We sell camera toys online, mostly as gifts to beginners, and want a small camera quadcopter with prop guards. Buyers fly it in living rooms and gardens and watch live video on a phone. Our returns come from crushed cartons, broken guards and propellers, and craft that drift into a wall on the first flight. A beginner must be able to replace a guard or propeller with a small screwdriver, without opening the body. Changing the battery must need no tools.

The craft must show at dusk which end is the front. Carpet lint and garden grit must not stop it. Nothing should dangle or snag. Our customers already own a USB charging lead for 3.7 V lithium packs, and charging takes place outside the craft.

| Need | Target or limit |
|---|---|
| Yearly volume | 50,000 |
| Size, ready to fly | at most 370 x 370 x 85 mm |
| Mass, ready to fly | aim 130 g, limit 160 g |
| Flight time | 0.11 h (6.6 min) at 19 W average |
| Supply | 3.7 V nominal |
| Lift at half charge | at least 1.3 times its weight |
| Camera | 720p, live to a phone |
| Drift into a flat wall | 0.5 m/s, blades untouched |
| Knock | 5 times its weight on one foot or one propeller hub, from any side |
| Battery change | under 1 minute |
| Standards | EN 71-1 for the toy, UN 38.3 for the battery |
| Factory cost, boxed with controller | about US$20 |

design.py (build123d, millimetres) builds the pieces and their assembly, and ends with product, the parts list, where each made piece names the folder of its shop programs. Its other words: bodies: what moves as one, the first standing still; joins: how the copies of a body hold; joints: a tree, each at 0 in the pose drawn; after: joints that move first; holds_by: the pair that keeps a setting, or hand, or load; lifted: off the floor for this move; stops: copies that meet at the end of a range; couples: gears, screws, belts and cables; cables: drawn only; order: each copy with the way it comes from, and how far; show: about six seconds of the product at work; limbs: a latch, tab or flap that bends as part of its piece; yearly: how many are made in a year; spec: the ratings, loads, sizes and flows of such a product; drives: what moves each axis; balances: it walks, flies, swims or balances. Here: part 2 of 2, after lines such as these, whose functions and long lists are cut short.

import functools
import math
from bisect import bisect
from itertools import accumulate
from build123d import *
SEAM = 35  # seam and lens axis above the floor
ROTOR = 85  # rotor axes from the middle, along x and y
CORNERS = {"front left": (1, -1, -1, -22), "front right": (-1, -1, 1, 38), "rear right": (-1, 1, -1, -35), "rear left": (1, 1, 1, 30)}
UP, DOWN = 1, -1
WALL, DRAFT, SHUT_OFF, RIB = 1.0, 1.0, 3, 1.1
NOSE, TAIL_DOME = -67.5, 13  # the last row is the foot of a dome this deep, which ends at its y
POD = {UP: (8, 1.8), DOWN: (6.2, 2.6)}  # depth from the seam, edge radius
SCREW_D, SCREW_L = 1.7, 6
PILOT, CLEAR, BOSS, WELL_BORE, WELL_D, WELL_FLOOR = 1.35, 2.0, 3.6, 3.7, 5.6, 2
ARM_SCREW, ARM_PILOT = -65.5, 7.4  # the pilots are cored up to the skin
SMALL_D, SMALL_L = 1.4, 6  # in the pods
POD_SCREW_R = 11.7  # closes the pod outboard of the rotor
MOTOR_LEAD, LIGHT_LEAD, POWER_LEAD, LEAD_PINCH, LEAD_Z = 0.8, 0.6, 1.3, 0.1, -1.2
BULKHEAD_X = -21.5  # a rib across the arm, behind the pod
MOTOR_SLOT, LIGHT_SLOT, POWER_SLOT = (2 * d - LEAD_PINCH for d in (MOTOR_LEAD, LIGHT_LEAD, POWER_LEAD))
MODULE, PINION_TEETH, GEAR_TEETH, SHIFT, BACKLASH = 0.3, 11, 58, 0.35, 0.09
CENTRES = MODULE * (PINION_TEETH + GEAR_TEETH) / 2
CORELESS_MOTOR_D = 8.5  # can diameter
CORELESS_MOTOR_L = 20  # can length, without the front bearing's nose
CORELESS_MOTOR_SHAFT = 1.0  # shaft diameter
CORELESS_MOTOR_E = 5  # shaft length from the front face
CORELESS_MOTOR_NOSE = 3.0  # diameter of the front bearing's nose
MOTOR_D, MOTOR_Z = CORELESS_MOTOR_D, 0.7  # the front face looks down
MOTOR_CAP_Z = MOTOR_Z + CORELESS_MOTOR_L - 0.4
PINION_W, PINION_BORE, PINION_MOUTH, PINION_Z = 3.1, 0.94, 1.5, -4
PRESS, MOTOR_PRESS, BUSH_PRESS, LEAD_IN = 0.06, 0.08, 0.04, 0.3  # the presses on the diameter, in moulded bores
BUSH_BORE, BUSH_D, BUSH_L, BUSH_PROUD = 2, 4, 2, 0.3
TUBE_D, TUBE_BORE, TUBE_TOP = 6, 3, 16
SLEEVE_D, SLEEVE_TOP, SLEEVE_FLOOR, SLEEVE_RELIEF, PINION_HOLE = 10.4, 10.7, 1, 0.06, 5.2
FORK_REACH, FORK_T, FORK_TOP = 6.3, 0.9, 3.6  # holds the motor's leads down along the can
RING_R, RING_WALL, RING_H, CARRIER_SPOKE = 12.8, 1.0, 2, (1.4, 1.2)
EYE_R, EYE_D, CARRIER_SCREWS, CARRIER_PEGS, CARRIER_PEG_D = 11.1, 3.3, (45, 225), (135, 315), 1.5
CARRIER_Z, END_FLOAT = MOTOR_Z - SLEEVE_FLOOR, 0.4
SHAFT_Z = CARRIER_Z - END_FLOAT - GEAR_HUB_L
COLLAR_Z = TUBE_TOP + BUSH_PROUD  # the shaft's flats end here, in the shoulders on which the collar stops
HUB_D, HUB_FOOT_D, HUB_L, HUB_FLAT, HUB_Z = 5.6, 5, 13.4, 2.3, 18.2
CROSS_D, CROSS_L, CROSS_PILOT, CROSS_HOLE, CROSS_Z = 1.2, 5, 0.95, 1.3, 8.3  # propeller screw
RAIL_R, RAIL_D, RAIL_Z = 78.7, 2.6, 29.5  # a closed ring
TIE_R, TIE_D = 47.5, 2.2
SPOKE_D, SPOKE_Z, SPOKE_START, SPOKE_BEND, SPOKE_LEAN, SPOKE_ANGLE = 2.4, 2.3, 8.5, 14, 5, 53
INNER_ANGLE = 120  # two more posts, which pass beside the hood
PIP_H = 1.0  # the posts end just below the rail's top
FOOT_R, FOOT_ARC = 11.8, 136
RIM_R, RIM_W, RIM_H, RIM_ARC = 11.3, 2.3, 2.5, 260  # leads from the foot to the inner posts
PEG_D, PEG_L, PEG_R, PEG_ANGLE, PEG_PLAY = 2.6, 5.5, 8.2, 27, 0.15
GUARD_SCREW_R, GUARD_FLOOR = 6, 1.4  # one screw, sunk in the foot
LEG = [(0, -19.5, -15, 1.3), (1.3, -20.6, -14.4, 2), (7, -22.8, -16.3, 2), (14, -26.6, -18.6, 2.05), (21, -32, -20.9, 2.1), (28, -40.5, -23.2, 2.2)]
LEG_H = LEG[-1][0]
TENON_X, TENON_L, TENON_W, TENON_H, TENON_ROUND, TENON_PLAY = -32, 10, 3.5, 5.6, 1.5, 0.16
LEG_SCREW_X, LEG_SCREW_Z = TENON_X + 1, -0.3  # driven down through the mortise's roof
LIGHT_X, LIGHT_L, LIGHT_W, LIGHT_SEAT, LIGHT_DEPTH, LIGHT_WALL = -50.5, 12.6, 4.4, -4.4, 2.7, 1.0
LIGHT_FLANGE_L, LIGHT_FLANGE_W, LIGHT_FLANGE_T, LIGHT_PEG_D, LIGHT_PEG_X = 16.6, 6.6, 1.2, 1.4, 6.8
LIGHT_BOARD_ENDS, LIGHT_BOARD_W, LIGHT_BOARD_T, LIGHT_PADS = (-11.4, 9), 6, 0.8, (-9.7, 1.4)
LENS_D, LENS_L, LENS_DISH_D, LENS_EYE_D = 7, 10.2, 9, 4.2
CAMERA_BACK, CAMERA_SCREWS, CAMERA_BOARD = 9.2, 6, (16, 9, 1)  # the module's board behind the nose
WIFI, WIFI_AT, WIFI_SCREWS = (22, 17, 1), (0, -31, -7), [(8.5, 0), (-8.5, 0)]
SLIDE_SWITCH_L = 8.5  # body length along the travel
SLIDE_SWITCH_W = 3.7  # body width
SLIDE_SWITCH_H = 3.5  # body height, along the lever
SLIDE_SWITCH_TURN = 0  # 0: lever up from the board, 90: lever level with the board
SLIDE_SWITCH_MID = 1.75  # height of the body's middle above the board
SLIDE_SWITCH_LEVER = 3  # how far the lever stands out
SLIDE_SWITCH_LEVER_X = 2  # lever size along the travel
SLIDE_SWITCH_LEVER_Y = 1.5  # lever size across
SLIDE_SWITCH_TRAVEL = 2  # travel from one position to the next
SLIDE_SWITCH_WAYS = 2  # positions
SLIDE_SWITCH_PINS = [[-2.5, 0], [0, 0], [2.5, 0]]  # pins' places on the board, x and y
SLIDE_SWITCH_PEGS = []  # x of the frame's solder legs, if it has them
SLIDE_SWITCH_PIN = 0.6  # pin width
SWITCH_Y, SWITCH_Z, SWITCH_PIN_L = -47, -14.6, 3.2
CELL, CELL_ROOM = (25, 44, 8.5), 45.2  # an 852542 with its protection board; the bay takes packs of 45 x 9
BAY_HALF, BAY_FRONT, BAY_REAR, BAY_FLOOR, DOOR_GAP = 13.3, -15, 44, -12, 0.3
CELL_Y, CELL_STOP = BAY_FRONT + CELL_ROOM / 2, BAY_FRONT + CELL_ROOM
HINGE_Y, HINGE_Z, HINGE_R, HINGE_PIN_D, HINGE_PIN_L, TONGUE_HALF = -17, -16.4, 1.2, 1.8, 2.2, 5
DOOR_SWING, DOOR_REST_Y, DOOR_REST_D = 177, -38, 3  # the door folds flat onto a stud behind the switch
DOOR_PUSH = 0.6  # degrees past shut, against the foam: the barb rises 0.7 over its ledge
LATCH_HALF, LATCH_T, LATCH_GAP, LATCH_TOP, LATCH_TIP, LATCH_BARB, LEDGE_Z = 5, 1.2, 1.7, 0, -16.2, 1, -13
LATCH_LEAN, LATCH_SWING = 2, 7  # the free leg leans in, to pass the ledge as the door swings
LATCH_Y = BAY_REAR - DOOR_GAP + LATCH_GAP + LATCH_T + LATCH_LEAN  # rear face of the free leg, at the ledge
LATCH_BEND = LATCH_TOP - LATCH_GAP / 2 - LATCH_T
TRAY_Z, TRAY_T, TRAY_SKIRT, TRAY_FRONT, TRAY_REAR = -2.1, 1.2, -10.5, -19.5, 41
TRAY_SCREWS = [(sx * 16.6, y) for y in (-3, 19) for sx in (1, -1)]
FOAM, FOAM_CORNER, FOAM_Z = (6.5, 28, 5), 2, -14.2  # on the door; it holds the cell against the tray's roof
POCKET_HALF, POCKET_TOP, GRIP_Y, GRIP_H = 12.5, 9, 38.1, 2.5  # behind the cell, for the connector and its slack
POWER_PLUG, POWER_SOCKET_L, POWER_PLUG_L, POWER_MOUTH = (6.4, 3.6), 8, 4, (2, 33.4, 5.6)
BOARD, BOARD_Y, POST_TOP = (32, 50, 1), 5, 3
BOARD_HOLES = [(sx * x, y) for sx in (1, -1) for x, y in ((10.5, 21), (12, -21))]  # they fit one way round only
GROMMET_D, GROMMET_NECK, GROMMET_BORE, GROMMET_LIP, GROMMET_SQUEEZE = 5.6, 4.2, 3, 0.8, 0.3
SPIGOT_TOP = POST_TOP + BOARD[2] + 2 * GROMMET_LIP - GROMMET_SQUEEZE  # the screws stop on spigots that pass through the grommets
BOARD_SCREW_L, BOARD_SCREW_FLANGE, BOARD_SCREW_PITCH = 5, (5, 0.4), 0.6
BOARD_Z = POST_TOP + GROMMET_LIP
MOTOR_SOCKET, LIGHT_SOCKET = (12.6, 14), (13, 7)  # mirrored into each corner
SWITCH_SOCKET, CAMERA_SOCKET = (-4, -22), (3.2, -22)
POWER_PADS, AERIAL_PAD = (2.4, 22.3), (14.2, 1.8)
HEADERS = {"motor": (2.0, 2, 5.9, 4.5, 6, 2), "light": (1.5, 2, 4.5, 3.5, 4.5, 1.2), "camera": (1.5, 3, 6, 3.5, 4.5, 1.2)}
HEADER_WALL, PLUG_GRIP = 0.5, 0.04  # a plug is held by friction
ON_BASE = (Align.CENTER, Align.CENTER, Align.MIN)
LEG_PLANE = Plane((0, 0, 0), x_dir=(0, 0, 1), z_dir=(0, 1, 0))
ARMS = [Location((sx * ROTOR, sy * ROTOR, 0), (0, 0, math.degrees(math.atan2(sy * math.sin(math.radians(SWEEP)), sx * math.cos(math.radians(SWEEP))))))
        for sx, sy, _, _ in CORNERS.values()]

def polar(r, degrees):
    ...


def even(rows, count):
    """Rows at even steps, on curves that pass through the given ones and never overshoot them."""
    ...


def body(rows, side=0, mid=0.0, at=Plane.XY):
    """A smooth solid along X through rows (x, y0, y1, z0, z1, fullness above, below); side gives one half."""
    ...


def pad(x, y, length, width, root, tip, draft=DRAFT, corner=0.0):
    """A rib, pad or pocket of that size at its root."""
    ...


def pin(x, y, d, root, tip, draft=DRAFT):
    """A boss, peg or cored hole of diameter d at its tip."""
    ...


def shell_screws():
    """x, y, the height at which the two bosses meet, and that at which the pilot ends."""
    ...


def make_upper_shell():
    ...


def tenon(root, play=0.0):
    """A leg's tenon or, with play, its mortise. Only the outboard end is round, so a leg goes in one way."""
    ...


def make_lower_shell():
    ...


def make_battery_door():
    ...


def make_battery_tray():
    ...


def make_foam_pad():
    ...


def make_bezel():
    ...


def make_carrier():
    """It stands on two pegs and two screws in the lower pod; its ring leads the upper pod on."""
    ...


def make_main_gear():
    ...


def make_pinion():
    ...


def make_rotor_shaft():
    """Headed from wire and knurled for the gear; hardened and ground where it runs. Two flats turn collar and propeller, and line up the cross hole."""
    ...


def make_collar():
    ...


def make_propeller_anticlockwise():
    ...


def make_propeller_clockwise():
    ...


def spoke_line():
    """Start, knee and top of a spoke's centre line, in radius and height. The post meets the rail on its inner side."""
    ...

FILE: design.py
def spoke():
    start, knee, top = spoke_line()
    with BuildPart() as rod:
        with BuildLine(Plane.XZ):
            FilletPolyline(start, knee, top, radius=SPOKE_BEND)
        with BuildSketch(Plane.YZ.offset(start[0])), Locations((0, start[1])):
            Circle(SPOKE_D / 2)
        sweep()
        fillet(rod.faces().sort_by(Axis.X)[0].edges(), SPOKE_D / 2 - 0.3)
        with Locations(Location((top[0], 0, top[1]), (0, SPOKE_LEAN, 0))):
            Cone(SPOKE_D / 2, SPOKE_D / 2 - 0.35, PIP_H, align=ON_BASE)
        fillet(rod.faces().sort_by(Axis.Z)[-1].edges(), 0.5)
    return rod.part


def hoop(r, z, d, arc):
    with BuildPart() as rail:
        with BuildSketch(Plane.XZ.rotated((0, 0, -arc / 2))), Locations((r, z)):
            Circle(d / 2)
        revolve(revolution_arc=arc)
    return rail.part


def guard_well():
    return pin(GUARD_SCREW_R, 0, WELL_BORE - 0.2, SPOKE_Z + 1, GUARD_FLOOR)


def make_guard():
    with BuildPart() as guard:
        with BuildSketch(Plane.XZ.rotated((0, 0, -FOOT_ARC / 2))):  # foot, which hugs the shaft tube
            Polygon((TUBE_D / 2 + 0.2, 0), (FOOT_R, 0), (FOOT_R, SPOKE_Z + 0.1), (FOOT_R - 0.4, SPOKE_Z + 0.5), (TUBE_D / 2 + 0.2, SPOKE_Z + 0.5), align=None)
        revolve(revolution_arc=FOOT_ARC)
        with BuildSketch(Plane.XZ.rotated((0, 0, -RIM_ARC / 2))):
            Polygon((RIM_R - RIM_W, 0), (RIM_R, 0), (RIM_R, RIM_H), (RIM_R - RIM_W, RIM_H), align=None)
        revolve(revolution_arc=RIM_ARC)
        with PolarLocations(PEG_R, 2, -PEG_ANGLE, 4 * PEG_ANGLE):
            Cylinder((PEG_D - PEG_PLAY) / 2, PEG_L, align=(Align.CENTER, Align.CENTER, Align.MAX))
        chamfer(guard.edges().group_by(Axis.Z)[0], 0.4)
        with PolarLocations(0, 3, -SPOKE_ANGLE, 3 * SPOKE_ANGLE):
            add(spoke())
        with PolarLocations(0, 2, -INNER_ANGLE, 4 * INNER_ANGLE):
            add(spoke())
        add(hoop(TIE_R, SPOKE_Z, TIE_D, 2 * SPOKE_ANGLE))
        add(hoop(RAIL_R, RAIL_Z, RAIL_D, 360))
        add([guard_well(), pin(GUARD_SCREW_R, 0, CLEAR, 0, SPOKE_Z, 0)], mode=Mode.SUBTRACT)
    return guard.part


def leg_pilot(end):
    return pin(LEG_SCREW_X, 0, PILOT - 0.1, end, SEAM + LEG_SCREW_Z - SCREW_L - 0.8, 0.6)


def make_leg():
    top = LEG_H + TENON_H
    with BuildPart() as leg:
        add(tenon(LEG_H))
        chamfer(leg.faces().sort_by(Axis.Z)[-1].edges(), LEAD_IN)
        add(body(even([(z, x0, x1, -t, t, 2.4, 2.4) for z, x0, x1, t in LEG], 26), at=LEG_PLANE))
        add(leg_pilot(top), mode=Mode.SUBTRACT)
    return leg.part


# ---------------------------------------------------------------- lights and boards
def make_light_cover():
    with BuildPart() as cover:
        with BuildSketch():
            RectangleRounded(LIGHT_L, LIGHT_W, 1.5)
        extrude(amount=-LIGHT_DEPTH)
        fillet(cover.faces().sort_by(Axis.Z)[0].edges(), 1.1)
        with BuildSketch():
            RectangleRounded(LIGHT_FLANGE_L, LIGHT_FLANGE_W, 1.5)
        extrude(amount=LIGHT_FLANGE_T)
        add(pad(0, 0, LIGHT_L - 2 * LIGHT_WALL, LIGHT_W - 2 * LIGHT_WALL, LIGHT_FLANGE_T, LIGHT_WALL - LIGHT_DEPTH, corner=0.7), mode=Mode.SUBTRACT)
        with Locations((LIGHT_PEG_X, 0, LIGHT_FLANGE_T), (-LIGHT_PEG_X, 0, LIGHT_FLANGE_T)):
            Cylinder(LIGHT_PEG_D / 2, LIGHT_BOARD_T + 0.5, align=ON_BASE)
        chamfer(cover.edges().group_by(Axis.Z)[-1], 0.2)
    return cover.part


def make_light_board():
    with BuildPart() as board:
        with BuildSketch():
            with Locations((sum(LIGHT_BOARD_ENDS) / 2, 0)):
                RectangleRounded(LIGHT_BOARD_ENDS[1] - LIGHT_BOARD_ENDS[0], LIGHT_BOARD_W, 1)
            with GridLocations(2 * LIGHT_PEG_X, 0, 2, 1):
                Circle(LIGHT_PEG_D / 2 + 0.15, mode=Mode.SUBTRACT)
        extrude(amount=LIGHT_BOARD_T)
    return board.part


def make_flight_board():
    with BuildPart() as board:
        with BuildSketch():
            RectangleRounded(BOARD[0], BOARD[1], 2)
            with Locations(*BOARD_HOLES):
                Circle(GROMMET_NECK / 2, mode=Mode.SUBTRACT)
        extrude(amount=BOARD[2])
    return board.part


# ---------------------------------------------------------------- bought parts
def make_coreless_motor_can():
    with BuildPart() as can:
        with Locations((0, 0, -CORELESS_MOTOR_L / 2)):
            Cylinder(CORELESS_MOTOR_D / 2, CORELESS_MOTOR_L)
        fillet(can.edges().group_by(Axis.Z)[-1], 0.4)  # drawn can: rounded at the front, rolled over the plastic cap at the rear
        with Locations((0, 0, 0.2)):
            Cylinder(CORELESS_MOTOR_NOSE / 2, 0.6)
        with Locations((0, 0, -CORELESS_MOTOR_L)):
            Cylinder(CORELESS_MOTOR_D / 2 - 0.5, 0.8, mode=Mode.SUBTRACT)  # the rear cap lies 0.4 inside the rim
        with PolarLocations(CORELESS_MOTOR_D * 0.3, 3, 90):
            Hole(0.35, 0.6)  # vent dimples
        with Locations((0, 0, 0.5)):
            Hole(CORELESS_MOTOR_SHAFT / 2 + 0.03, CORELESS_MOTOR_L - 1.5)
    return can.part


def make_coreless_motor_shaft():
    with BuildPart() as shaft:
        with Locations((0, 0, CORELESS_MOTOR_E)):
            Cylinder(CORELESS_MOTOR_SHAFT / 2, CORELESS_MOTOR_E + CORELESS_MOTOR_L - 3, align=(Align.CENTER, Align.CENTER, Align.MAX))
        chamfer(shaft.edges().group_by(Axis.Z)[-1], 0.1)
    return shaft.part


def make_bush():
    with BuildPart() as bush:
        Cylinder(BUSH_D / 2, BUSH_L, align=ON_BASE)
        Hole(BUSH_BORE / 2)
        chamfer(bush.edges().filter_by(GeomType.CIRCLE), 0.15)
    return bush.part


def tapping_screw(d, length):
    head, high = 0.95 * d, 0.83 * d
    with BuildPart() as screw:
        with BuildSketch(Plane.XZ):
            Polygon((0, -length), (0.09 * d, -length), (d / 2, 0.8 * d - length), (d / 2, 0), (head, 0), (head, 0.55 * high), (0.68 * head, high), (0, high), align=None)
        revolve()
        with Locations((0, 0, high)):
            Box(1.1 * d, 0.25 * d, high, mode=Mode.SUBTRACT)
            Box(0.25 * d, 1.1 * d, high, mode=Mode.SUBTRACT)
    return screw.part


def make_screw():
    return tapping_screw(SCREW_D, SCREW_L)


def make_small_screw():
    return tapping_screw(SMALL_D, SMALL_L)


def make_board_screw():
    with BuildPart() as screw:
        add(tapping_screw(SCREW_D, BOARD_SCREW_L))
        Cylinder(BOARD_SCREW_FLANGE[0] / 2, BOARD_SCREW_FLANGE[1], align=ON_BASE)
    return screw.part


def make_propeller_screw():
    return tapping_screw(CROSS_D, CROSS_L)


def make_grommet():
    with BuildPart() as grommet:
        Cylinder(GROMMET_D / 2, BOARD[2] + 2 * GROMMET_LIP, align=ON_BASE)
        with BuildSketch(Plane.XY.offset(GROMMET_LIP)):
            Circle(GROMMET_D)
            Circle(GROMMET_NECK / 2, mode=Mode.SUBTRACT)
        extrude(amount=BOARD[2], mode=Mode.SUBTRACT)
        Hole(GROMMET_BORE / 2)
    return grommet.part


def make_camera():
    """Sensor board on z = 0, M7 lens barrel along +z."""
    with BuildPart() as camera:
        with BuildSketch():
            RectangleRounded(*CAMERA_BOARD[:2], 1.5)
            with GridLocations(2 * CAMERA_SCREWS, 0, 2, 1):
                Circle(CLEAR / 2, mode=Mode.SUBTRACT)
        extrude(amount=-CAMERA_BOARD[2])
        Box(8, 8, 4, align=ON_BASE)
        Cylinder(LENS_D / 2, LENS_L, align=ON_BASE)
        with Locations((0, 0, LENS_L - 1.6)):
            Sphere(2.4)  # front lens
        with Locations((0, -2.5, -CAMERA_BOARD[2] - 0.5)):
            Box(7, 3, 1)  # flat cable's socket
    return camera.part


def make_wifi_board():
    with BuildPart() as board:
        with BuildSketch():
            RectangleRounded(*WIFI[:2], 1.5)
            with Locations(*WIFI_SCREWS):
                Circle(CLEAR / 2, mode=Mode.SUBTRACT)
        extrude(amount=WIFI[2])
        with Locations((0, 0, WIFI[2])):
            Box(10, 7, 1.6, align=ON_BASE)  # shield
            with Locations((0, -6.5)):
                Box(7, 3, 1, align=ON_BASE)  # flat cable's socket
    return board.part


def make_cell():
    with BuildPart() as cell:
        Box(*CELL, align=ON_BASE)
        fillet(cell.edges().filter_by(Axis.Y), 1.5)
    return cell.part


def make_battery_socket():
    """Crimped on the craft's flying lead. Mouth on z = 0, facing down; cut corners key the plug."""
    with BuildPart() as socket:
        Box(*POWER_PLUG, POWER_SOCKET_L, align=ON_BASE)
        extrude(keyed(POWER_PLUG[0] - 1, POWER_PLUG[1] - 1), amount=POWER_PLUG_L + 0.2, mode=Mode.SUBTRACT)
    return socket.part


def make_battery_plug():
    with BuildPart() as plug:
        Box(*POWER_PLUG, POWER_PLUG_L, align=(Align.CENTER, Align.CENTER, Align.MAX))
        extrude(keyed(POWER_PLUG[0] - 1 + PLUG_GRIP, POWER_PLUG[1] - 1 + PLUG_GRIP), amount=POWER_PLUG_L)
    return plug.part


def keyed(length, width):
    with BuildSketch() as outline:
        Rectangle(length, width)
        chamfer(outline.vertices().group_by(Axis.Y)[-1], 0.6)
    return outline.sketch


def socket(kind):
    _, _, length, width, high, _ = HEADERS[kind]
    with BuildPart() as header:
        Box(length, width, high, align=ON_BASE)
        with BuildSketch(Plane.XY.offset(high)):
            add(keyed(length - 2 * HEADER_WALL, width - 2 * HEADER_WALL))
        extrude(amount=1.5 - high, mode=Mode.SUBTRACT)
    return header.part


def plug(kind):
    _, _, length, width, high, above = HEADERS[kind]
    with BuildPart() as housing:
        with BuildSketch(Plane.XY.offset(high)):
            add(keyed(length - 2 * HEADER_WALL + PLUG_GRIP, width - 2 * HEADER_WALL + PLUG_GRIP))
        extrude(amount=1.7 - high)
        with Locations((0, 0, high)):
            Box(length, width - 2 * HEADER_WALL + PLUG_GRIP, above, align=ON_BASE)
    return housing.part


def make_slide_switch_body():
    run = SLIDE_SWITCH_TRAVEL * (SLIDE_SWITCH_WAYS - 1)
    with BuildPart() as body:
        with Locations(Location((0, 0, SLIDE_SWITCH_MID), (SLIDE_SWITCH_TURN, 0, 0))):
            Box(SLIDE_SWITCH_L - 0.4, SLIDE_SWITCH_W - 0.4, SLIDE_SWITCH_H)  # base
            with Locations((0, 0, 0.4)):
                Box(SLIDE_SWITCH_L, SLIDE_SWITCH_W, SLIDE_SWITCH_H - 0.8)  # steel frame folded round it
            with Locations((0, 0, SLIDE_SWITCH_H / 2)):
                Box(SLIDE_SWITCH_LEVER_X + run + 0.2, SLIDE_SWITCH_LEVER_Y + 0.2, 2, mode=Mode.SUBTRACT)
        with Locations(*[(x, y, -1.2) for x, y in SLIDE_SWITCH_PINS]):
            Box(SLIDE_SWITCH_PIN, 0.4, 4)
        for x in SLIDE_SWITCH_PEGS:
            with Locations((x, 0, -1)):
                Box(0.3, 1.1, 4)
    return body.part


def make_slide_switch_lever():
    with BuildPart() as lever:
        with Locations(Location((-SLIDE_SWITCH_TRAVEL * (SLIDE_SWITCH_WAYS - 1) / 2, 0, SLIDE_SWITCH_MID), (SLIDE_SWITCH_TURN, 0, 0))):
            with Locations((0, 0, SLIDE_SWITCH_H / 2 - 0.95)):
                Box(SLIDE_SWITCH_LEVER_X, SLIDE_SWITCH_LEVER_Y, SLIDE_SWITCH_LEVER + 0.95, align=(Align.CENTER, Align.CENTER, Align.MIN))
    return lever.part


# ---------------------------------------------------------------- places
LEVEL = Pos(0, 0, SEAM)
PODS = [LEVEL * arm for arm in ARMS]
MOTORS = [pod_at * Pos(-CENTRES, 0) for pod_at in PODS]
PROPS = [Location((sx * ROTOR, sy * ROTOR, SEAM), (0, 0, angle)) for sx, sy, _, angle in CORNERS.values()]
LIGHTS = [pod_at * Pos(LIGHT_X, 0, LIGHT_SEAT) for pod_at in PODS]
LIGHT_BOARDS = [at * Location((0, 0, LIGHT_FLANGE_T + LIGHT_BOARD_T), (180, 0, 0)) for at in LIGHTS]
BEZEL_AT = LEVEL * Location((0, NOSE - 0.05, 0), (90, 0, 0))
BOARD_AT = LEVEL * Pos(0, BOARD_Y, BOARD_Z)
ON_BOARD = BOARD_AT * Pos(0, 0, BOARD[2])
MOTOR_SOCKETS = [ON_BOARD * Location((sx * MOTOR_SOCKET[0], sy * MOTOR_SOCKET[1], 0), (0, 0, 90 * sx)) for sx, sy, _, _ in CORNERS.values()]
LIGHT_SOCKETS = [ON_BOARD * Location((sx * LIGHT_SOCKET[0], sy * LIGHT_SOCKET[1], 0), (0, 0, 90 * sx)) for sx, sy, _, _ in CORNERS.values()]
SMALL_SOCKETS = LIGHT_SOCKETS + [ON_BOARD * Pos(*SWITCH_SOCKET)]
SWITCH_AT = LEVEL * Pos(0, SWITCH_Y, SWITCH_Z + SLIDE_SWITCH_H) * Rot(0, 0, 90) * Rot(180, 0, 0)
POWER_AT = LEVEL * Location(POWER_MOUTH, (0, -90, 0))

if __name__ == "__main__":
    carrier, bush, can, motor_shaft, pinion = make_carrier(), make_bush(), make_coreless_motor_can(), make_coreless_motor_shaft(), make_pinion()
    gear, shaft, collar, guard, leg = make_main_gear(), make_rotor_shaft(), make_collar(), make_guard(), make_leg()
    clockwise, anticlockwise, cross_screw = make_propeller_clockwise(), make_propeller_anticlockwise(), make_propeller_screw()
    screw, grommet, cover, light_board = make_screw(), make_grommet(), make_light_cover(), make_light_board()
    motor_socket, motor_plug, small_socket, small_plug = socket("motor"), plug("motor"), socket("light"), plug("light")
    small_screw, board_screw, hub, motor_down = make_small_screw(), make_board_screw(), Pos(0, 0, HUB_Z), Location((0, 0, MOTOR_Z), (180, 0, 0))
    assembly = Compound(children=[
        LEVEL * make_lower_shell(),  # Lower shell-1
        LEVEL * make_upper_shell(),  # Upper shell-1
        BEZEL_AT * make_bezel(),  # Camera bezel-1
        LEVEL * make_battery_door(),  # Battery door-1
        LEVEL * make_battery_tray(),  # Battery tray-1
        *[arm * leg for arm in ARMS],  # Leg
        *[at * Pos(0, 0, POD[UP][0]) * guard for at in PODS],  # Guard
        *[at * carrier for at in PODS],  # Motor carrier
        *[at * Pos(0, 0, CARRIER_Z) * bush for at in PODS],  # Bush
        *[at * Pos(0, 0, COLLAR_Z - BUSH_L) * bush for at in PODS],  # Bush
        *[at * motor_down * can for at in MOTORS[::2]],  # Clockwise motor
        *[at * motor_down * motor_shaft for at in MOTORS[::2]],  # Clockwise motor shaft
        *[at * motor_down * can for at in MOTORS[1::2]],  # Anticlockwise motor
        *[at * motor_down * motor_shaft for at in MOTORS[1::2]],  # Anticlockwise motor shaft
        *[at * Location((0, 0, PINION_Z), (0, 0, 180 / PINION_TEETH)) * pinion for at in MOTORS],  # Pinion
        *[at * Pos(0, 0, SHAFT_Z) * gear for at in PODS],  # Main gear
        *[at * Pos(0, 0, SHAFT_Z) * shaft for at in PROPS],  # Rotor shaft
        *[at * Pos(0, 0, COLLAR_Z) * collar for at in PROPS],  # Shaft collar
        PROPS[0] * hub * clockwise,  # Front clockwise propeller-1
        PROPS[1] * hub * anticlockwise,  # Front anticlockwise propeller-1
        PROPS[2] * hub * clockwise,  # Rear clockwise propeller-1
        PROPS[3] * hub * anticlockwise,  # Rear anticlockwise propeller-1
        *[at * hub * Location((0, HUB_FLAT, CROSS_Z), (-90, 0, 0)) * cross_screw for at in PROPS],  # Cross screw
        *[at * cover for at in LIGHTS],  # Light cover
        *[at * light_board for at in LIGHT_BOARDS[:2]],  # Front light board
        *[at * light_board for at in LIGHT_BOARDS[2:]],  # Rear light board
        BOARD_AT * make_flight_board(),  # Flight board-1
        *[BOARD_AT * Pos(x, y, -GROMMET_LIP) * grommet for x, y in BOARD_HOLES],  # Grommet
        *[at * motor_socket for at in MOTOR_SOCKETS],  # Motor socket
        *[at * motor_plug for at in MOTOR_SOCKETS],  # Motor plug
        *[at * small_socket for at in SMALL_SOCKETS],  # Lead socket
        *[at * small_plug for at in SMALL_SOCKETS],  # Lead plug
        ON_BOARD * Pos(*CAMERA_SOCKET) * socket("camera"),  # Video socket-1
        ON_BOARD * Pos(*CAMERA_SOCKET) * plug("camera"),  # Video plug-1
        BEZEL_AT * Pos(0, 0, -CAMERA_BACK) * make_camera(),  # Camera-1
        LEVEL * Pos(*WIFI_AT) * make_wifi_board(),  # Wi-Fi module-1
        SWITCH_AT * make_slide_switch_body(),  # Power switch-1
        SWITCH_AT * make_slide_switch_lever(),  # Switch lever-1
        LEVEL * Pos(0, CELL_Y, TRAY_Z - CELL[2]) * make_cell(),  # Battery-1
        LEVEL * Pos(0, CELL_Y, FOAM_Z) * make_foam_pad(),  # Foam pad-1
        POWER_AT * make_battery_socket(),  # Battery socket-1
        POWER_AT * make_battery_plug(),  # Battery plug-1
        *[LEVEL * Location((x, y, joint - WELL_FLOOR), (180, 0, 0)) * screw for x, y, joint, _ in shell_screws()],  # Shell screw
        *[at * Location((POD_SCREW_R, 0, -WELL_FLOOR), (180, 0, 0)) * small_screw for at in PODS],  # Pod screw
        *[at * Pos(*polar(EYE_R, a), CARRIER_Z + RING_H) * small_screw for at in PODS for a in CARRIER_SCREWS],  # Carrier screw
        *[at * Pos(LEG_SCREW_X, 0, LEG_SCREW_Z) * screw for at in PODS],  # Leg screw
        *[at * Pos(GUARD_SCREW_R, 0, POD[UP][0] + GUARD_FLOOR) * screw for at in PODS],  # Guard screw
        *[LEVEL * Pos(x, y, TRAY_Z + TRAY_T) * screw for x, y in TRAY_SCREWS],  # Tray screw
        *[LEVEL * Pos(x, y + BOARD_Y, SPIGOT_TOP) * board_screw for x, y in BOARD_HOLES],  # Board screw
        *[LEVEL * Pos(*WIFI_AT) * Pos(x, y, WIFI[2]) * screw for x, y in WIFI_SCREWS],  # Module screw
        *[BEZEL_AT * Location((s * CAMERA_SCREWS, 0, -CAMERA_BACK - CAMERA_BOARD[2]), (180, 0, 0)) * screw for s in (1, -1)],  # Camera screw
    ])


# ---------------------------------------------------------------- wiring
def run(d, colour, *stops):
    """A cable on the frame through stops of (place, point, heading)."""
    def stop(at, point, heading):
        here = (at * Pos(*point)).position
        return ["frame", [round(v, 2) for v in here], [round(v, 3) for v in ((at * Pos(*point) * Pos(*heading)).position - here).normalized()]]
    return {"d": d, "finish": colour + " plastic", "through": [stop(*s) for s in stops]}


def plug_top(kind):
    return BOARD_Z + BOARD[2] + sum(HEADERS[kind][4:])


def arm_leads(k, sx, sy, turn):
    leads, rise, fall, inward = [], (0, 0, 1), (0, 0, -1), (-1, 0, 0)
    can, sleeve = -CENTRES - MOTOR_D / 2 - MOTOR_LEAD / 2, -CENTRES - SLEEVE_D / 2 - MOTOR_LEAD / 2
    entry_x, entry_y = (17, 29.5) if sy > 0 else (12, -26)  # where the leads turn along the fuselage
    for s, motor_colour, light_colour in zip((-1, 1), ("red", "blue") if turn < 0 else ("white", "black"), ("red", "black")):
        near = s * sx * sy  # 1 for the lead on the side of its arm that is further from the middle
        x, y, z = sx * MOTOR_SOCKET[0], BOARD_Y + sy * (MOTOR_SOCKET[1] + near * HEADERS["motor"][0] / 2), plug_top("motor")
        pair = s * MOTOR_SLOT / 4
        lane = (WELL_D + MOTOR_SLOT) / 2 + pair
        leads.append(run(MOTOR_LEAD, motor_colour,
                         (PODS[k], (-10.7, pair, MOTOR_CAP_Z), (-0.25, 0, 1)), (PODS[k], (-12.9, pair, 21.9), inward),
                         (PODS[k], (can - 0.55, pair, 19.5), fall), (PODS[k], (sleeve - 0.05, pair, SLEEVE_TOP), fall), (PODS[k], (sleeve - 0.2, pair, FORK_TOP + 0.3), fall),
                         (PODS[k], (-17.4, 0.3 + pair, 1.8), (-0.7, 0.4, -0.6)), (PODS[k], (-18.7, 2.3 + pair, 0.3), (-0.55, 0.6, -0.55)),
                         *[(PODS[k], (at, lane, LEAD_Z), inward) for at in (BULKHEAD_X, TENON_X, ARM_SCREW)], (PODS[k], (-79, 1 + 2 * pair, 4), (-1, -0.2, 0.6)),
                         (LEVEL, (sx * (entry_x + near * 0.4), entry_y, 9), (-sx * 0.4, -sy, 0.8)),
                         (LEVEL, (x, y + sy * 3.2, z + 3.2 - near * 0.3), (0, -sy, 0)), (LEVEL, (x, y, z), fall)))
        x, y, z = sx * LIGHT_SOCKET[0], BOARD_Y + sy * (LIGHT_SOCKET[1] + near * HEADERS["light"][0] / 2), plug_top("light")
        lane = -(WELL_D + LIGHT_SLOT) / 2 + s * LIGHT_SLOT / 4
        leads.append(run(LIGHT_LEAD, light_colour,
                         (LIGHTS[k], (LIGHT_PADS[0], s * LIGHT_PADS[1], LIGHT_FLANGE_T + LIGHT_BOARD_T), rise), (PODS[k], (-61.7, s * 0.8 - 1.6, -0.7), (-0.6, -0.8, 0)),
                         (PODS[k], (ARM_SCREW, lane, LEAD_Z), inward), (PODS[k], (-79, s * 0.4 - 1.5, 3), (-1, 0.2, 0.6)),
                         (LEVEL, (sx * (entry_x - 1.5 + near * 0.4), entry_y - sy * 0.5, 11), (-sx * 0.8, -sy, 0.5)),
                         (LEVEL, (sx * (8.3 - near * 0.4), BOARD_Y + sy * 17, 12.5), (0, -sy, 0.1)),
                         (LEVEL, (x - sx * 1.8, y + sy * 1.8, z + 2.6), (sx, -sy, 0)), (LEVEL, (x, y, z), fall)))
    return leads


def body_leads():
    leads, rise, fall, aft, fore, right, left = [], (0, 0, 1), (0, 0, -1), (0, 1, 0), (0, -1, 0), (1, 0, 0), (-1, 0, 0)
    board_top, small_top, grip_top = BOARD_Z + BOARD[2], plug_top("light"), POCKET_TOP + WALL + GRIP_H
    for s, colour in ((1, "red"), (-1, "black")):
        x, pad_y, front, pair = s * POWER_PADS[0], BOARD_Y + POWER_PADS[1], POWER_MOUTH[1], s * POWER_LEAD / 2
        # 60 mm of the craft's lead lie in a loop in the pocket: the connector comes out with the cell, 35 mm clear of the belly, and is parted there
        leads += [run(POWER_LEAD, colour, (POWER_AT, (s, 0, -POWER_PLUG_L), fall), (LEVEL, (10.8 + pair, front, -0.5), fall), (LEVEL, (6, front, -5.3 - pair), left),
                      (LEVEL, (-1, front + pair, -5.3), left), (LEVEL, (-5.8 - pair, CELL_Y + CELL[1] / 2, -5.3), fore)),
                  run(POWER_LEAD, colour, (POWER_AT, (s, 0, POWER_SOCKET_L), rise), (LEVEL, (-10.8 - pair, front + 0.5, -0.5), fall), (LEVEL, (-10.8 - pair, front + 2, -5), (0, 0.3, -1)),
                      (LEVEL, (-6, GRIP_Y, -9.7 - pair), right), (LEVEL, (6, GRIP_Y, -9.7 - pair), right), (LEVEL, (10.8 + pair, GRIP_Y, -4.9), rise),
                      (LEVEL, (5.4, GRIP_Y, 1.5 + pair), (-1, 0, 0.3)), (LEVEL, (pair, GRIP_Y, POCKET_TOP - 1), rise), (LEVEL, (pair, GRIP_Y, grip_top), rise),
                      (LEVEL, (x / 2, (GRIP_Y + pad_y) / 2, grip_top + 5), fore), (LEVEL, (x, pad_y, grip_top - 1), fall), (LEVEL, (x, pad_y, board_top), fall))]
        x, y = SWITCH_SOCKET[0] + s * HEADERS["light"][0] / 2, BOARD_Y + SWITCH_SOCKET[1]
        leads.append(run(0.5, "red", (SWITCH_AT, (*SLIDE_SWITCH_PINS[1 + (s > 0)], -SWITCH_PIN_L), (0.5, 0, -1)),
                         (LEVEL, (x, -34, 3), (0, 1, 0.9)), (LEVEL, (x, y - 2.5, small_top + 2.5), aft), (LEVEL, (x, y, small_top), fall)))
    for k, colour in ((-1, "red"), (0, "black"), (1, "yellow")):
        x, y = CAMERA_SOCKET[0] + k * HEADERS["camera"][0], BOARD_Y + CAMERA_SOCKET[1]
        leads.append(run(0.6, colour, (LEVEL, (x, y - 7, WIFI_AT[2] + WIFI[2]), rise), (LEVEL, (x, y - 7, small_top), rise),
                         (LEVEL, (x, y - 3.5, small_top + 3.5), aft), (LEVEL, (x, y, small_top), fall)))
    lens_y = NOSE + CAMERA_BACK + CAMERA_BOARD[2] + 0.5
    leads.append(run(0.3, "amber", (LEVEL, (0, lens_y, -4), fall), (LEVEL, (0, lens_y + 2, -6), aft), (LEVEL, (0, WIFI_AT[1] - 8, WIFI_AT[2] + WIFI[2] + 0.5), aft)))
    leads.append(run(0.6, "black", (ON_BOARD, (*AERIAL_PAD, 0), rise), (LEVEL, (9, BOARD_Y + AERIAL_PAD[1], 18), (-1, 0, 0.5)), (LEVEL, (-6, BOARD_Y + AERIAL_PAD[1], 20.5), (-1, 0, -0.1))))
    return leads


def copies(name, count):
    return [f"{name}-{k + 1}" for k in range(count)]


def put(names, way, travel=30):
    return {"put": [names] if isinstance(names, str) else names, "from": [round(v, 4) for v in way], "travel": travel}


BLACK, ORANGE = "#262628 plastic", "#ff7a1f plastic"


def moulded(folder, material="ABS", finish=BLACK):
    return {"folder": folder, "material": material, "finish": finish}


def bought(name, material, finish, grams):
    return {"bought": name, "material": material, "finish": finish, "grams": grams}


ABOVE, BELOW = (0, 0, 1), (0, 0, -1)
PROPELLERS = ["Front clockwise propeller-1", "Front anticlockwise propeller-1", "Rear clockwise propeller-1", "Rear anticlockwise propeller-1"]
LIGHT_BOARD_COPIES = copies("Front light board", 2) + copies("Rear light board", 2)
HEADER_PAIRS = [(f"{kind} socket-{k + 1}", f"{kind} plug-{k + 1}") for kind, count in (("Motor", 4), ("Lead", 5), ("Video", 1)) for k in range(count)]
DRIVES = list(enumerate(CORNERS, 1))
# A motor's sense is seen from its shaft end, which looks down: it is that of its rotor from above.
MOTOR_COPIES = {k: f"{'Anticlockwise' if CORNERS[name][2] > 0 else 'Clockwise'} motor-{(k + 1) // 2}" for k, name in DRIVES}
MOTOR_SHAFTS = {k: copy.replace("-", " shaft-") for k, copy in MOTOR_COPIES.items()}
CLOCKWISE_MOTOR, ANTICLOCKWISE_MOTOR = (f"coreless motor 8.5 x 20, shaft 1, 3.7 V, 46000 rpm, {kind} leads" for kind in ("clockwise, red and blue", "anticlockwise, white and black"))
SWITCH_NAME = "slide switch SPDT, 8.5 x 3.7, 2 mm travel, lever 3"
ROTOR_RPM, ROTOR_RATED, ROTOR_PEAK = 6500, 0.0045, 0.006
TAPPING, SMALL_TAPPING = {"bought": f"TAPPING {SCREW_D}x{SCREW_L}"}, {"bought": f"TAPPING {SMALL_D}x{SMALL_L}", "finish": "blackened steel"}

product = {
    "name": "Camera quadcopter with propeller guards (toy drone)",
    "yearly": 50000,
    "balances": True,
    "pieces": {
        "Lower shell": moulded("lower_shell"),
        "Upper shell": moulded("upper_shell"),
        "Camera bezel": moulded("bezel"),
        "Battery door": moulded("battery_door"),
        "Battery tray": moulded("battery_tray"),
        "Leg": moulded("leg", "PP"),
        "Guard": moulded("guard", "PA6"),
        "Motor carrier": moulded("carrier", "PA6-GF30", "black plastic"),
        "Main gear": moulded("main_gear", "acetal (POM)", "white plastic"),
        "Shaft collar": moulded("collar", "acetal (POM)", "white plastic"),
        "Pinion": moulded("pinion", "PA6", "white plastic"),
        "Rotor shaft": {"folder": "rotor_shaft", "material": "stainless steel 420", "finish": "stainless steel"},
        "Front clockwise propeller": moulded("propeller_clockwise", "PP", ORANGE),
        "Front anticlockwise propeller": moulded("propeller_anticlockwise", "PP", ORANGE),
        "Rear clockwise propeller": moulded("propeller_clockwise", "PP"),
        "Rear anticlockwise propeller": moulded("propeller_anticlockwise", "PP"),
        "Light cover": moulded("light_cover", "ABS", "clear"),
        "Foam pad": {"folder": "foam_pad", "material": "foam", "finish": "black foam"},
        "Flight board": {"folder": "flight_board", "material": "FR4", "finish": "green"},
        "Front light board": {"folder": "front_light_board", "material": "FR4", "finish": "green"},
        "Rear light board": {"folder": "rear_light_board", "material": "FR4", "finish": "green"},
        "Clockwise motor": bought(CLOCKWISE_MOTOR, "steel, nickel plated", "nickel", 5.47),
        "Clockwise motor shaft": bought(CLOCKWISE_MOTOR, "stainless steel", "steel", 0.18),
        "Anticlockwise motor": bought(ANTICLOCKWISE_MOTOR, "steel, nickel plated", "nickel", 5.47),
        "Anticlockwise motor shaft": bought(ANTICLOCKWISE_MOTOR, "stainless steel", "steel", 0.18),
        "Bush": bought("sintered bronze bush 2 x 4 x 2", "sintered bronze, oil-soaked", "bronze", 0.12),
        "Grommet": bought("silicone damping grommet, bore 3, for a 4.2 mm hole in a 1 mm board", "silicone", "blue rubber", 0.04),
        "Camera": bought("720p camera module, M7 lens, 3.3 V 0.3 W", "FR4, plastic and glass", "black plastic", 1.2),
        "Wi-Fi module": bought("2.4 GHz Wi-Fi video module for 720p camera, 3.7 V 0.7 W", "FR4", "green plastic", 1.8),
        "Battery": bought("lithium polymer pouch cell 852542, 3.7 V, 0.65 Ah, 25 C, with protection board and thermistor, 8.5 x 25 x 44", "foil pouch, lithium polymer", "silver foil", 17),
        "Battery socket": bought("polarised in-line battery socket, 2 poles, 2.0 mm pitch, 9 A", "nylon", "white plastic", 0.3),
        "Battery plug": bought("polarised battery plug, 2 poles, 2.0 mm pitch, 9 A", "nylon", "white plastic", 0.3),
        "Motor socket": bought("JST PH header B2B-PH-K, 2 A", "nylon", "white plastic", 0.15),
        "Motor plug": bought("JST PH plug PHR-2, 2 A", "nylon", "white plastic", 0.1),
        "Lead socket": bought("JST ZH header B2B-ZR, 1 A", "nylon", "white plastic", 0.06),
        "Lead plug": bought("JST ZH plug ZHR-2, 1 A", "nylon", "white plastic", 0.04),
        "Video socket": bought("JST ZH header B3B-ZR, 1 A", "nylon", "white plastic", 0.08),
        "Video plug": bought("JST ZH plug ZHR-3, 1 A", "nylon", "white plastic", 0.05),
        "Power switch": bought(SWITCH_NAME, "zinc steel", "zinc steel", 0.25),
        "Switch lever": bought(SWITCH_NAME, "pom", "black plastic", 0.03),
        "Cross screw": {"bought": f"TAPPING {CROSS_D}x{CROSS_L}", "finish": "blackened steel"},
        "Guard screw": {**TAPPING, "finish": "blackened steel"},
        "Shell screw": TAPPING, "Tray screw": TAPPING, "Leg screw": TAPPING, "Module screw": TAPPING, "Camera screw": TAPPING,
        "Pod screw": SMALL_TAPPING, "Carrier screw": SMALL_TAPPING,
        "Board screw": {**bought(f"washer-head tapping screw {SCREW_D} x {BOARD_SCREW_L}, flange {BOARD_SCREW_FLANGE[0]}", "steel", "zinc steel", 0.18),
                        "threads": [{"male": True, "d": SCREW_D, "pitch": -BOARD_SCREW_PITCH, "from": [0, 0, 0], "to": [0, 0, -BOARD_SCREW_L]}]},
    },
    "bodies": {
        "frame": ["Lower shell-1"],
        **{f"{name} rotor": [PROPELLERS[k - 1], f"Rotor shaft-{k}", f"Main gear-{k}", f"Shaft collar-{k}", f"Cross screw-{k}"] for k, name in DRIVES},
        **{f"{name} motor": [MOTOR_SHAFTS[k], f"Pinion-{k}"] for k, name in DRIVES},
        "door": ["Battery door-1", "Foam pad-1"],
        "switch": ["Switch lever-1"],
    },

    "joins": [
        *[join for k, _ in DRIVES for join in (
            [f"Bush-{k}", f"Motor carrier-{k}", "press"], [f"Bush-{k + 4}", f"Motor carrier-{k}", "press"],
            [MOTOR_COPIES[k], f"Motor carrier-{k}", "press"], [MOTOR_COPIES[k], f"Motor carrier-{k}", "glue"],
            [f"Pinion-{k}", MOTOR_SHAFTS[k], "press"], [f"Main gear-{k}", f"Rotor shaft-{k}", "press"], [f"Shaft collar-{k}", f"Rotor shaft-{k}", "press"],
            [f"Light cover-{k}", "Lower shell-1", "glue"], [LIGHT_BOARD_COPIES[k - 1], f"Light cover-{k}", "glue"])],
        *[join for header, housing in HEADER_PAIRS for join in ([header, "Flight board-1", "solder"], [housing, header, "press"])],
        ["Power switch-1", "Lower shell-1", "glue"], ["Camera bezel-1", "Lower shell-1", "glue"], ["Foam pad-1", "Battery door-1", "glue"],
        ["Battery plug-1", "Battery socket-1", "press"],
    ],
    "joints": [
        *[{"name": f"{name} rotor", "type": "hinge", "on": "frame", "moves": f"{name} rotor", "at": list(PODS[k - 1].position), "axis": [0, 0, CORNERS[name][2]]} for k, name in DRIVES],
        *[{"name": f"{name} motor", "type": "hinge", "on": "frame", "moves": f"{name} motor", "at": list(MOTORS[k - 1].position), "axis": [0, 0, CORNERS[name][2]]} for k, name in DRIVES],
        {"name": "door", "type": "hinge", "on": "frame", "moves": "door", "at": [0, HINGE_Y, SEAM + HINGE_Z], "axis": [-1, 0, 0], "range": [-DOOR_PUSH, DOOR_SWING],
         "after": {"latch": LATCH_SWING}, "holds_by": ["latch", "Lower shell-1"], "lifted": True},
        {"name": "switch", "type": "slide", "on": "frame", "moves": "switch", "at": list(SWITCH_AT.position), "axis": [0, 1, 0], "range": [0, SLIDE_SWITCH_TRAVEL]},
    ],
    "limbs": [{"name": "latch", "of": "Battery door-1", "box": [[-LATCH_HALF - 1, BAY_REAR + 0.6, LATCH_TIP - 1], [LATCH_HALF + 1, LATCH_Y + 2, LATCH_BEND]],
               "at": [0, LATCH_Y - LATCH_LEAN - LATCH_T / 2, SEAM + LATCH_BEND], "axis": [-1, 0, 0], "range": [0, LATCH_SWING]}],
    "stops": [{"joint": "door", "at": -DOOR_PUSH, "between": ["Battery door-1", "Battery tray-1"]}, {"joint": "door", "at": DOOR_SWING, "between": ["Battery door-1", "Lower shell-1"]}],
    "couples": [{"follows": f"{name} motor", "drive": f"{name} rotor", "ratio": -GEAR_TEETH / PINION_TEETH, "between": [f"Pinion-{k}", f"Main gear-{k}"]} for k, name in DRIVES],
    "drives": [{"joint": f"{name} rotor", "by": [MOTOR_COPIES[k], MOTOR_SHAFTS[k]], "rated": ROTOR_RATED, "peak": ROTOR_PEAK, "speed": 6 * ROTOR_RPM} for k, name in DRIVES],
    # Lift of the four rotors: 250 g on a full cell, 215 g at half charge, 195 g near empty; they hover at 5,400 rpm.
    # Rails and their loads:
    #   VBAT, 3.7 V from the cell, 3.8 A in still hover, 5 A in brisk flight and 8 A at most: cell > 22 AWG leads > battery plug and socket > flying lead > board pads J11.
    #     The cell's own protection board, with its thermistor, is the fuse. The cell is charged outside the craft.
    #     Four motors of 0.47 ohm, two of each sense: MOSFETs Q1 to Q4 > sockets J1 to J4 > two leads along each arm and up its tower.
    #     The controller reads each motor's current on a 20 milliohm shunt (R19 to R22) and trims the pulses to 2 A, the plugs' rating.
    #     A blocked motor would take 6 A; once a pulse has stayed over 4.5 A for 0.2 s, all four are cut until the throttle is closed.
    #   VSW, 3.7 V and 0.4 A through MOSFET Q6, which the slide switch turns on (socket J9, two leads).
    #     Four arm lights, 15 mA each: MOSFET Q5 > sockets J5 to J8 > two leads along each arm.
    #     Wi-Fi module, 0.3 A: socket J10 > three leads (supply, return, trigger); it feeds the camera through the flat cable.
    #   +3V0, 40 mA from regulator U4 on VSW: controller, gyro and radio with its wire aerial.
    #   Switched off, the gates are pulled low and the motors stop. There are no brakes, encoders or stop button; the battery plug isolates.
    "cables": [lead for k, (sx, sy, turn, _) in enumerate(CORNERS.values()) for lead in arm_leads(k, sx, sy, turn)] + body_leads(),
    "order": [
        *[group for k, name in DRIVES for group in (
            {"group": f"{name} spindle", "steps": [{"put": [f"Rotor shaft-{k}"]}, put(f"Main gear-{k}", ABOVE, 36)]},
            {"group": f"{name} motor", "steps": [{"put": [MOTOR_COPIES[k], MOTOR_SHAFTS[k]]}, put(f"Pinion-{k}", BELOW, 8)]},
            {"group": f"{name} drive", "steps": [{"put": [f"Motor carrier-{k}"]}, put(f"Bush-{k}", BELOW, 8), put(f"Bush-{k + 4}", ABOVE, 8),
                                                 put(f"@{name} spindle", BELOW, 36), put(f"Shaft collar-{k}", ABOVE, 20), put(f"@{name} motor", ABOVE)]})],
        {"group": "door", "steps": [{"put": ["Battery door-1"]}, put("Foam pad-1", ABOVE, 10)]},
        {"group": "connector", "steps": [{"put": ["Battery socket-1"]}, put("Battery plug-1", (1, 0, 0), 8)]},
        {"group": "tray", "steps": [{"put": ["Battery tray-1"]}, put("@connector", BELOW, 25)]},
        {"group": "board", "steps": [{"put": ["Flight board-1"]}, put([header for header, _ in HEADER_PAIRS], ABOVE, 10), put(copies("Grommet", 4), ABOVE, 10)]},
        {"group": "camera", "steps": [{"put": ["Camera bezel-1"]}, put("Camera-1", (0, 1, 0), 15), put(copies("Camera screw", 2), (0, 1, 0), 10)]},
        {"put": ["Lower shell-1"]}, put(copies("Leg", 4), BELOW, 15), put(copies("Leg screw", 4), ABOVE, 15),
        put(copies("Light cover", 4), ABOVE, 15), put(LIGHT_BOARD_COPIES, ABOVE, 15), put(["Power switch-1", "Switch lever-1"], ABOVE),
        put("@door", ABOVE), put("Battery-1", ABOVE), put("@tray", ABOVE), put(copies("Tray screw", 4), ABOVE, 15),
        put("Wi-Fi module-1", ABOVE), put(copies("Module screw", 2), ABOVE, 20), put("@board", ABOVE), put(copies("Board screw", 4), ABOVE, 15),
        put("@camera", ABOVE), put([f"@{name} drive" for name in CORNERS], ABOVE), put(copies("Carrier screw", 8), ABOVE, 35),
        put([housing for _, housing in HEADER_PAIRS], ABOVE, 15),  # the leads are pressed into their slots, and each rotor's sense is tried
        put("Upper shell-1", ABOVE, 40), put(copies("Shell screw", 8), BELOW, 30), put(copies("Pod screw", 4), BELOW, 15), put(copies("Guard", 4), ABOVE),
        put(copies("Guard screw", 4), ABOVE, 15), put(PROPELLERS, ABOVE), *[put(f"Cross screw-{k}", Plane(PROPS[k - 1]).y_dir, 10) for k, _ in DRIVES],
    ],
    "show": [{"move": {"switch": SLIDE_SWITCH_TRAVEL}, "seconds": 0.3}, {"light": True, "seconds": 0.4},
             {"move": {f"{name} rotor": 360 for name in CORNERS}, "seconds": 1.5},
             {"move": {f"{name} rotor": 3600 for name in CORNERS}, "seconds": 4, "steady": True}],
    "spec": {"size": [330, 330, 75], "grams": 155, "volts": 3.7, "watts": 19, "run_hours": 0.11, "use": "toy"},
}
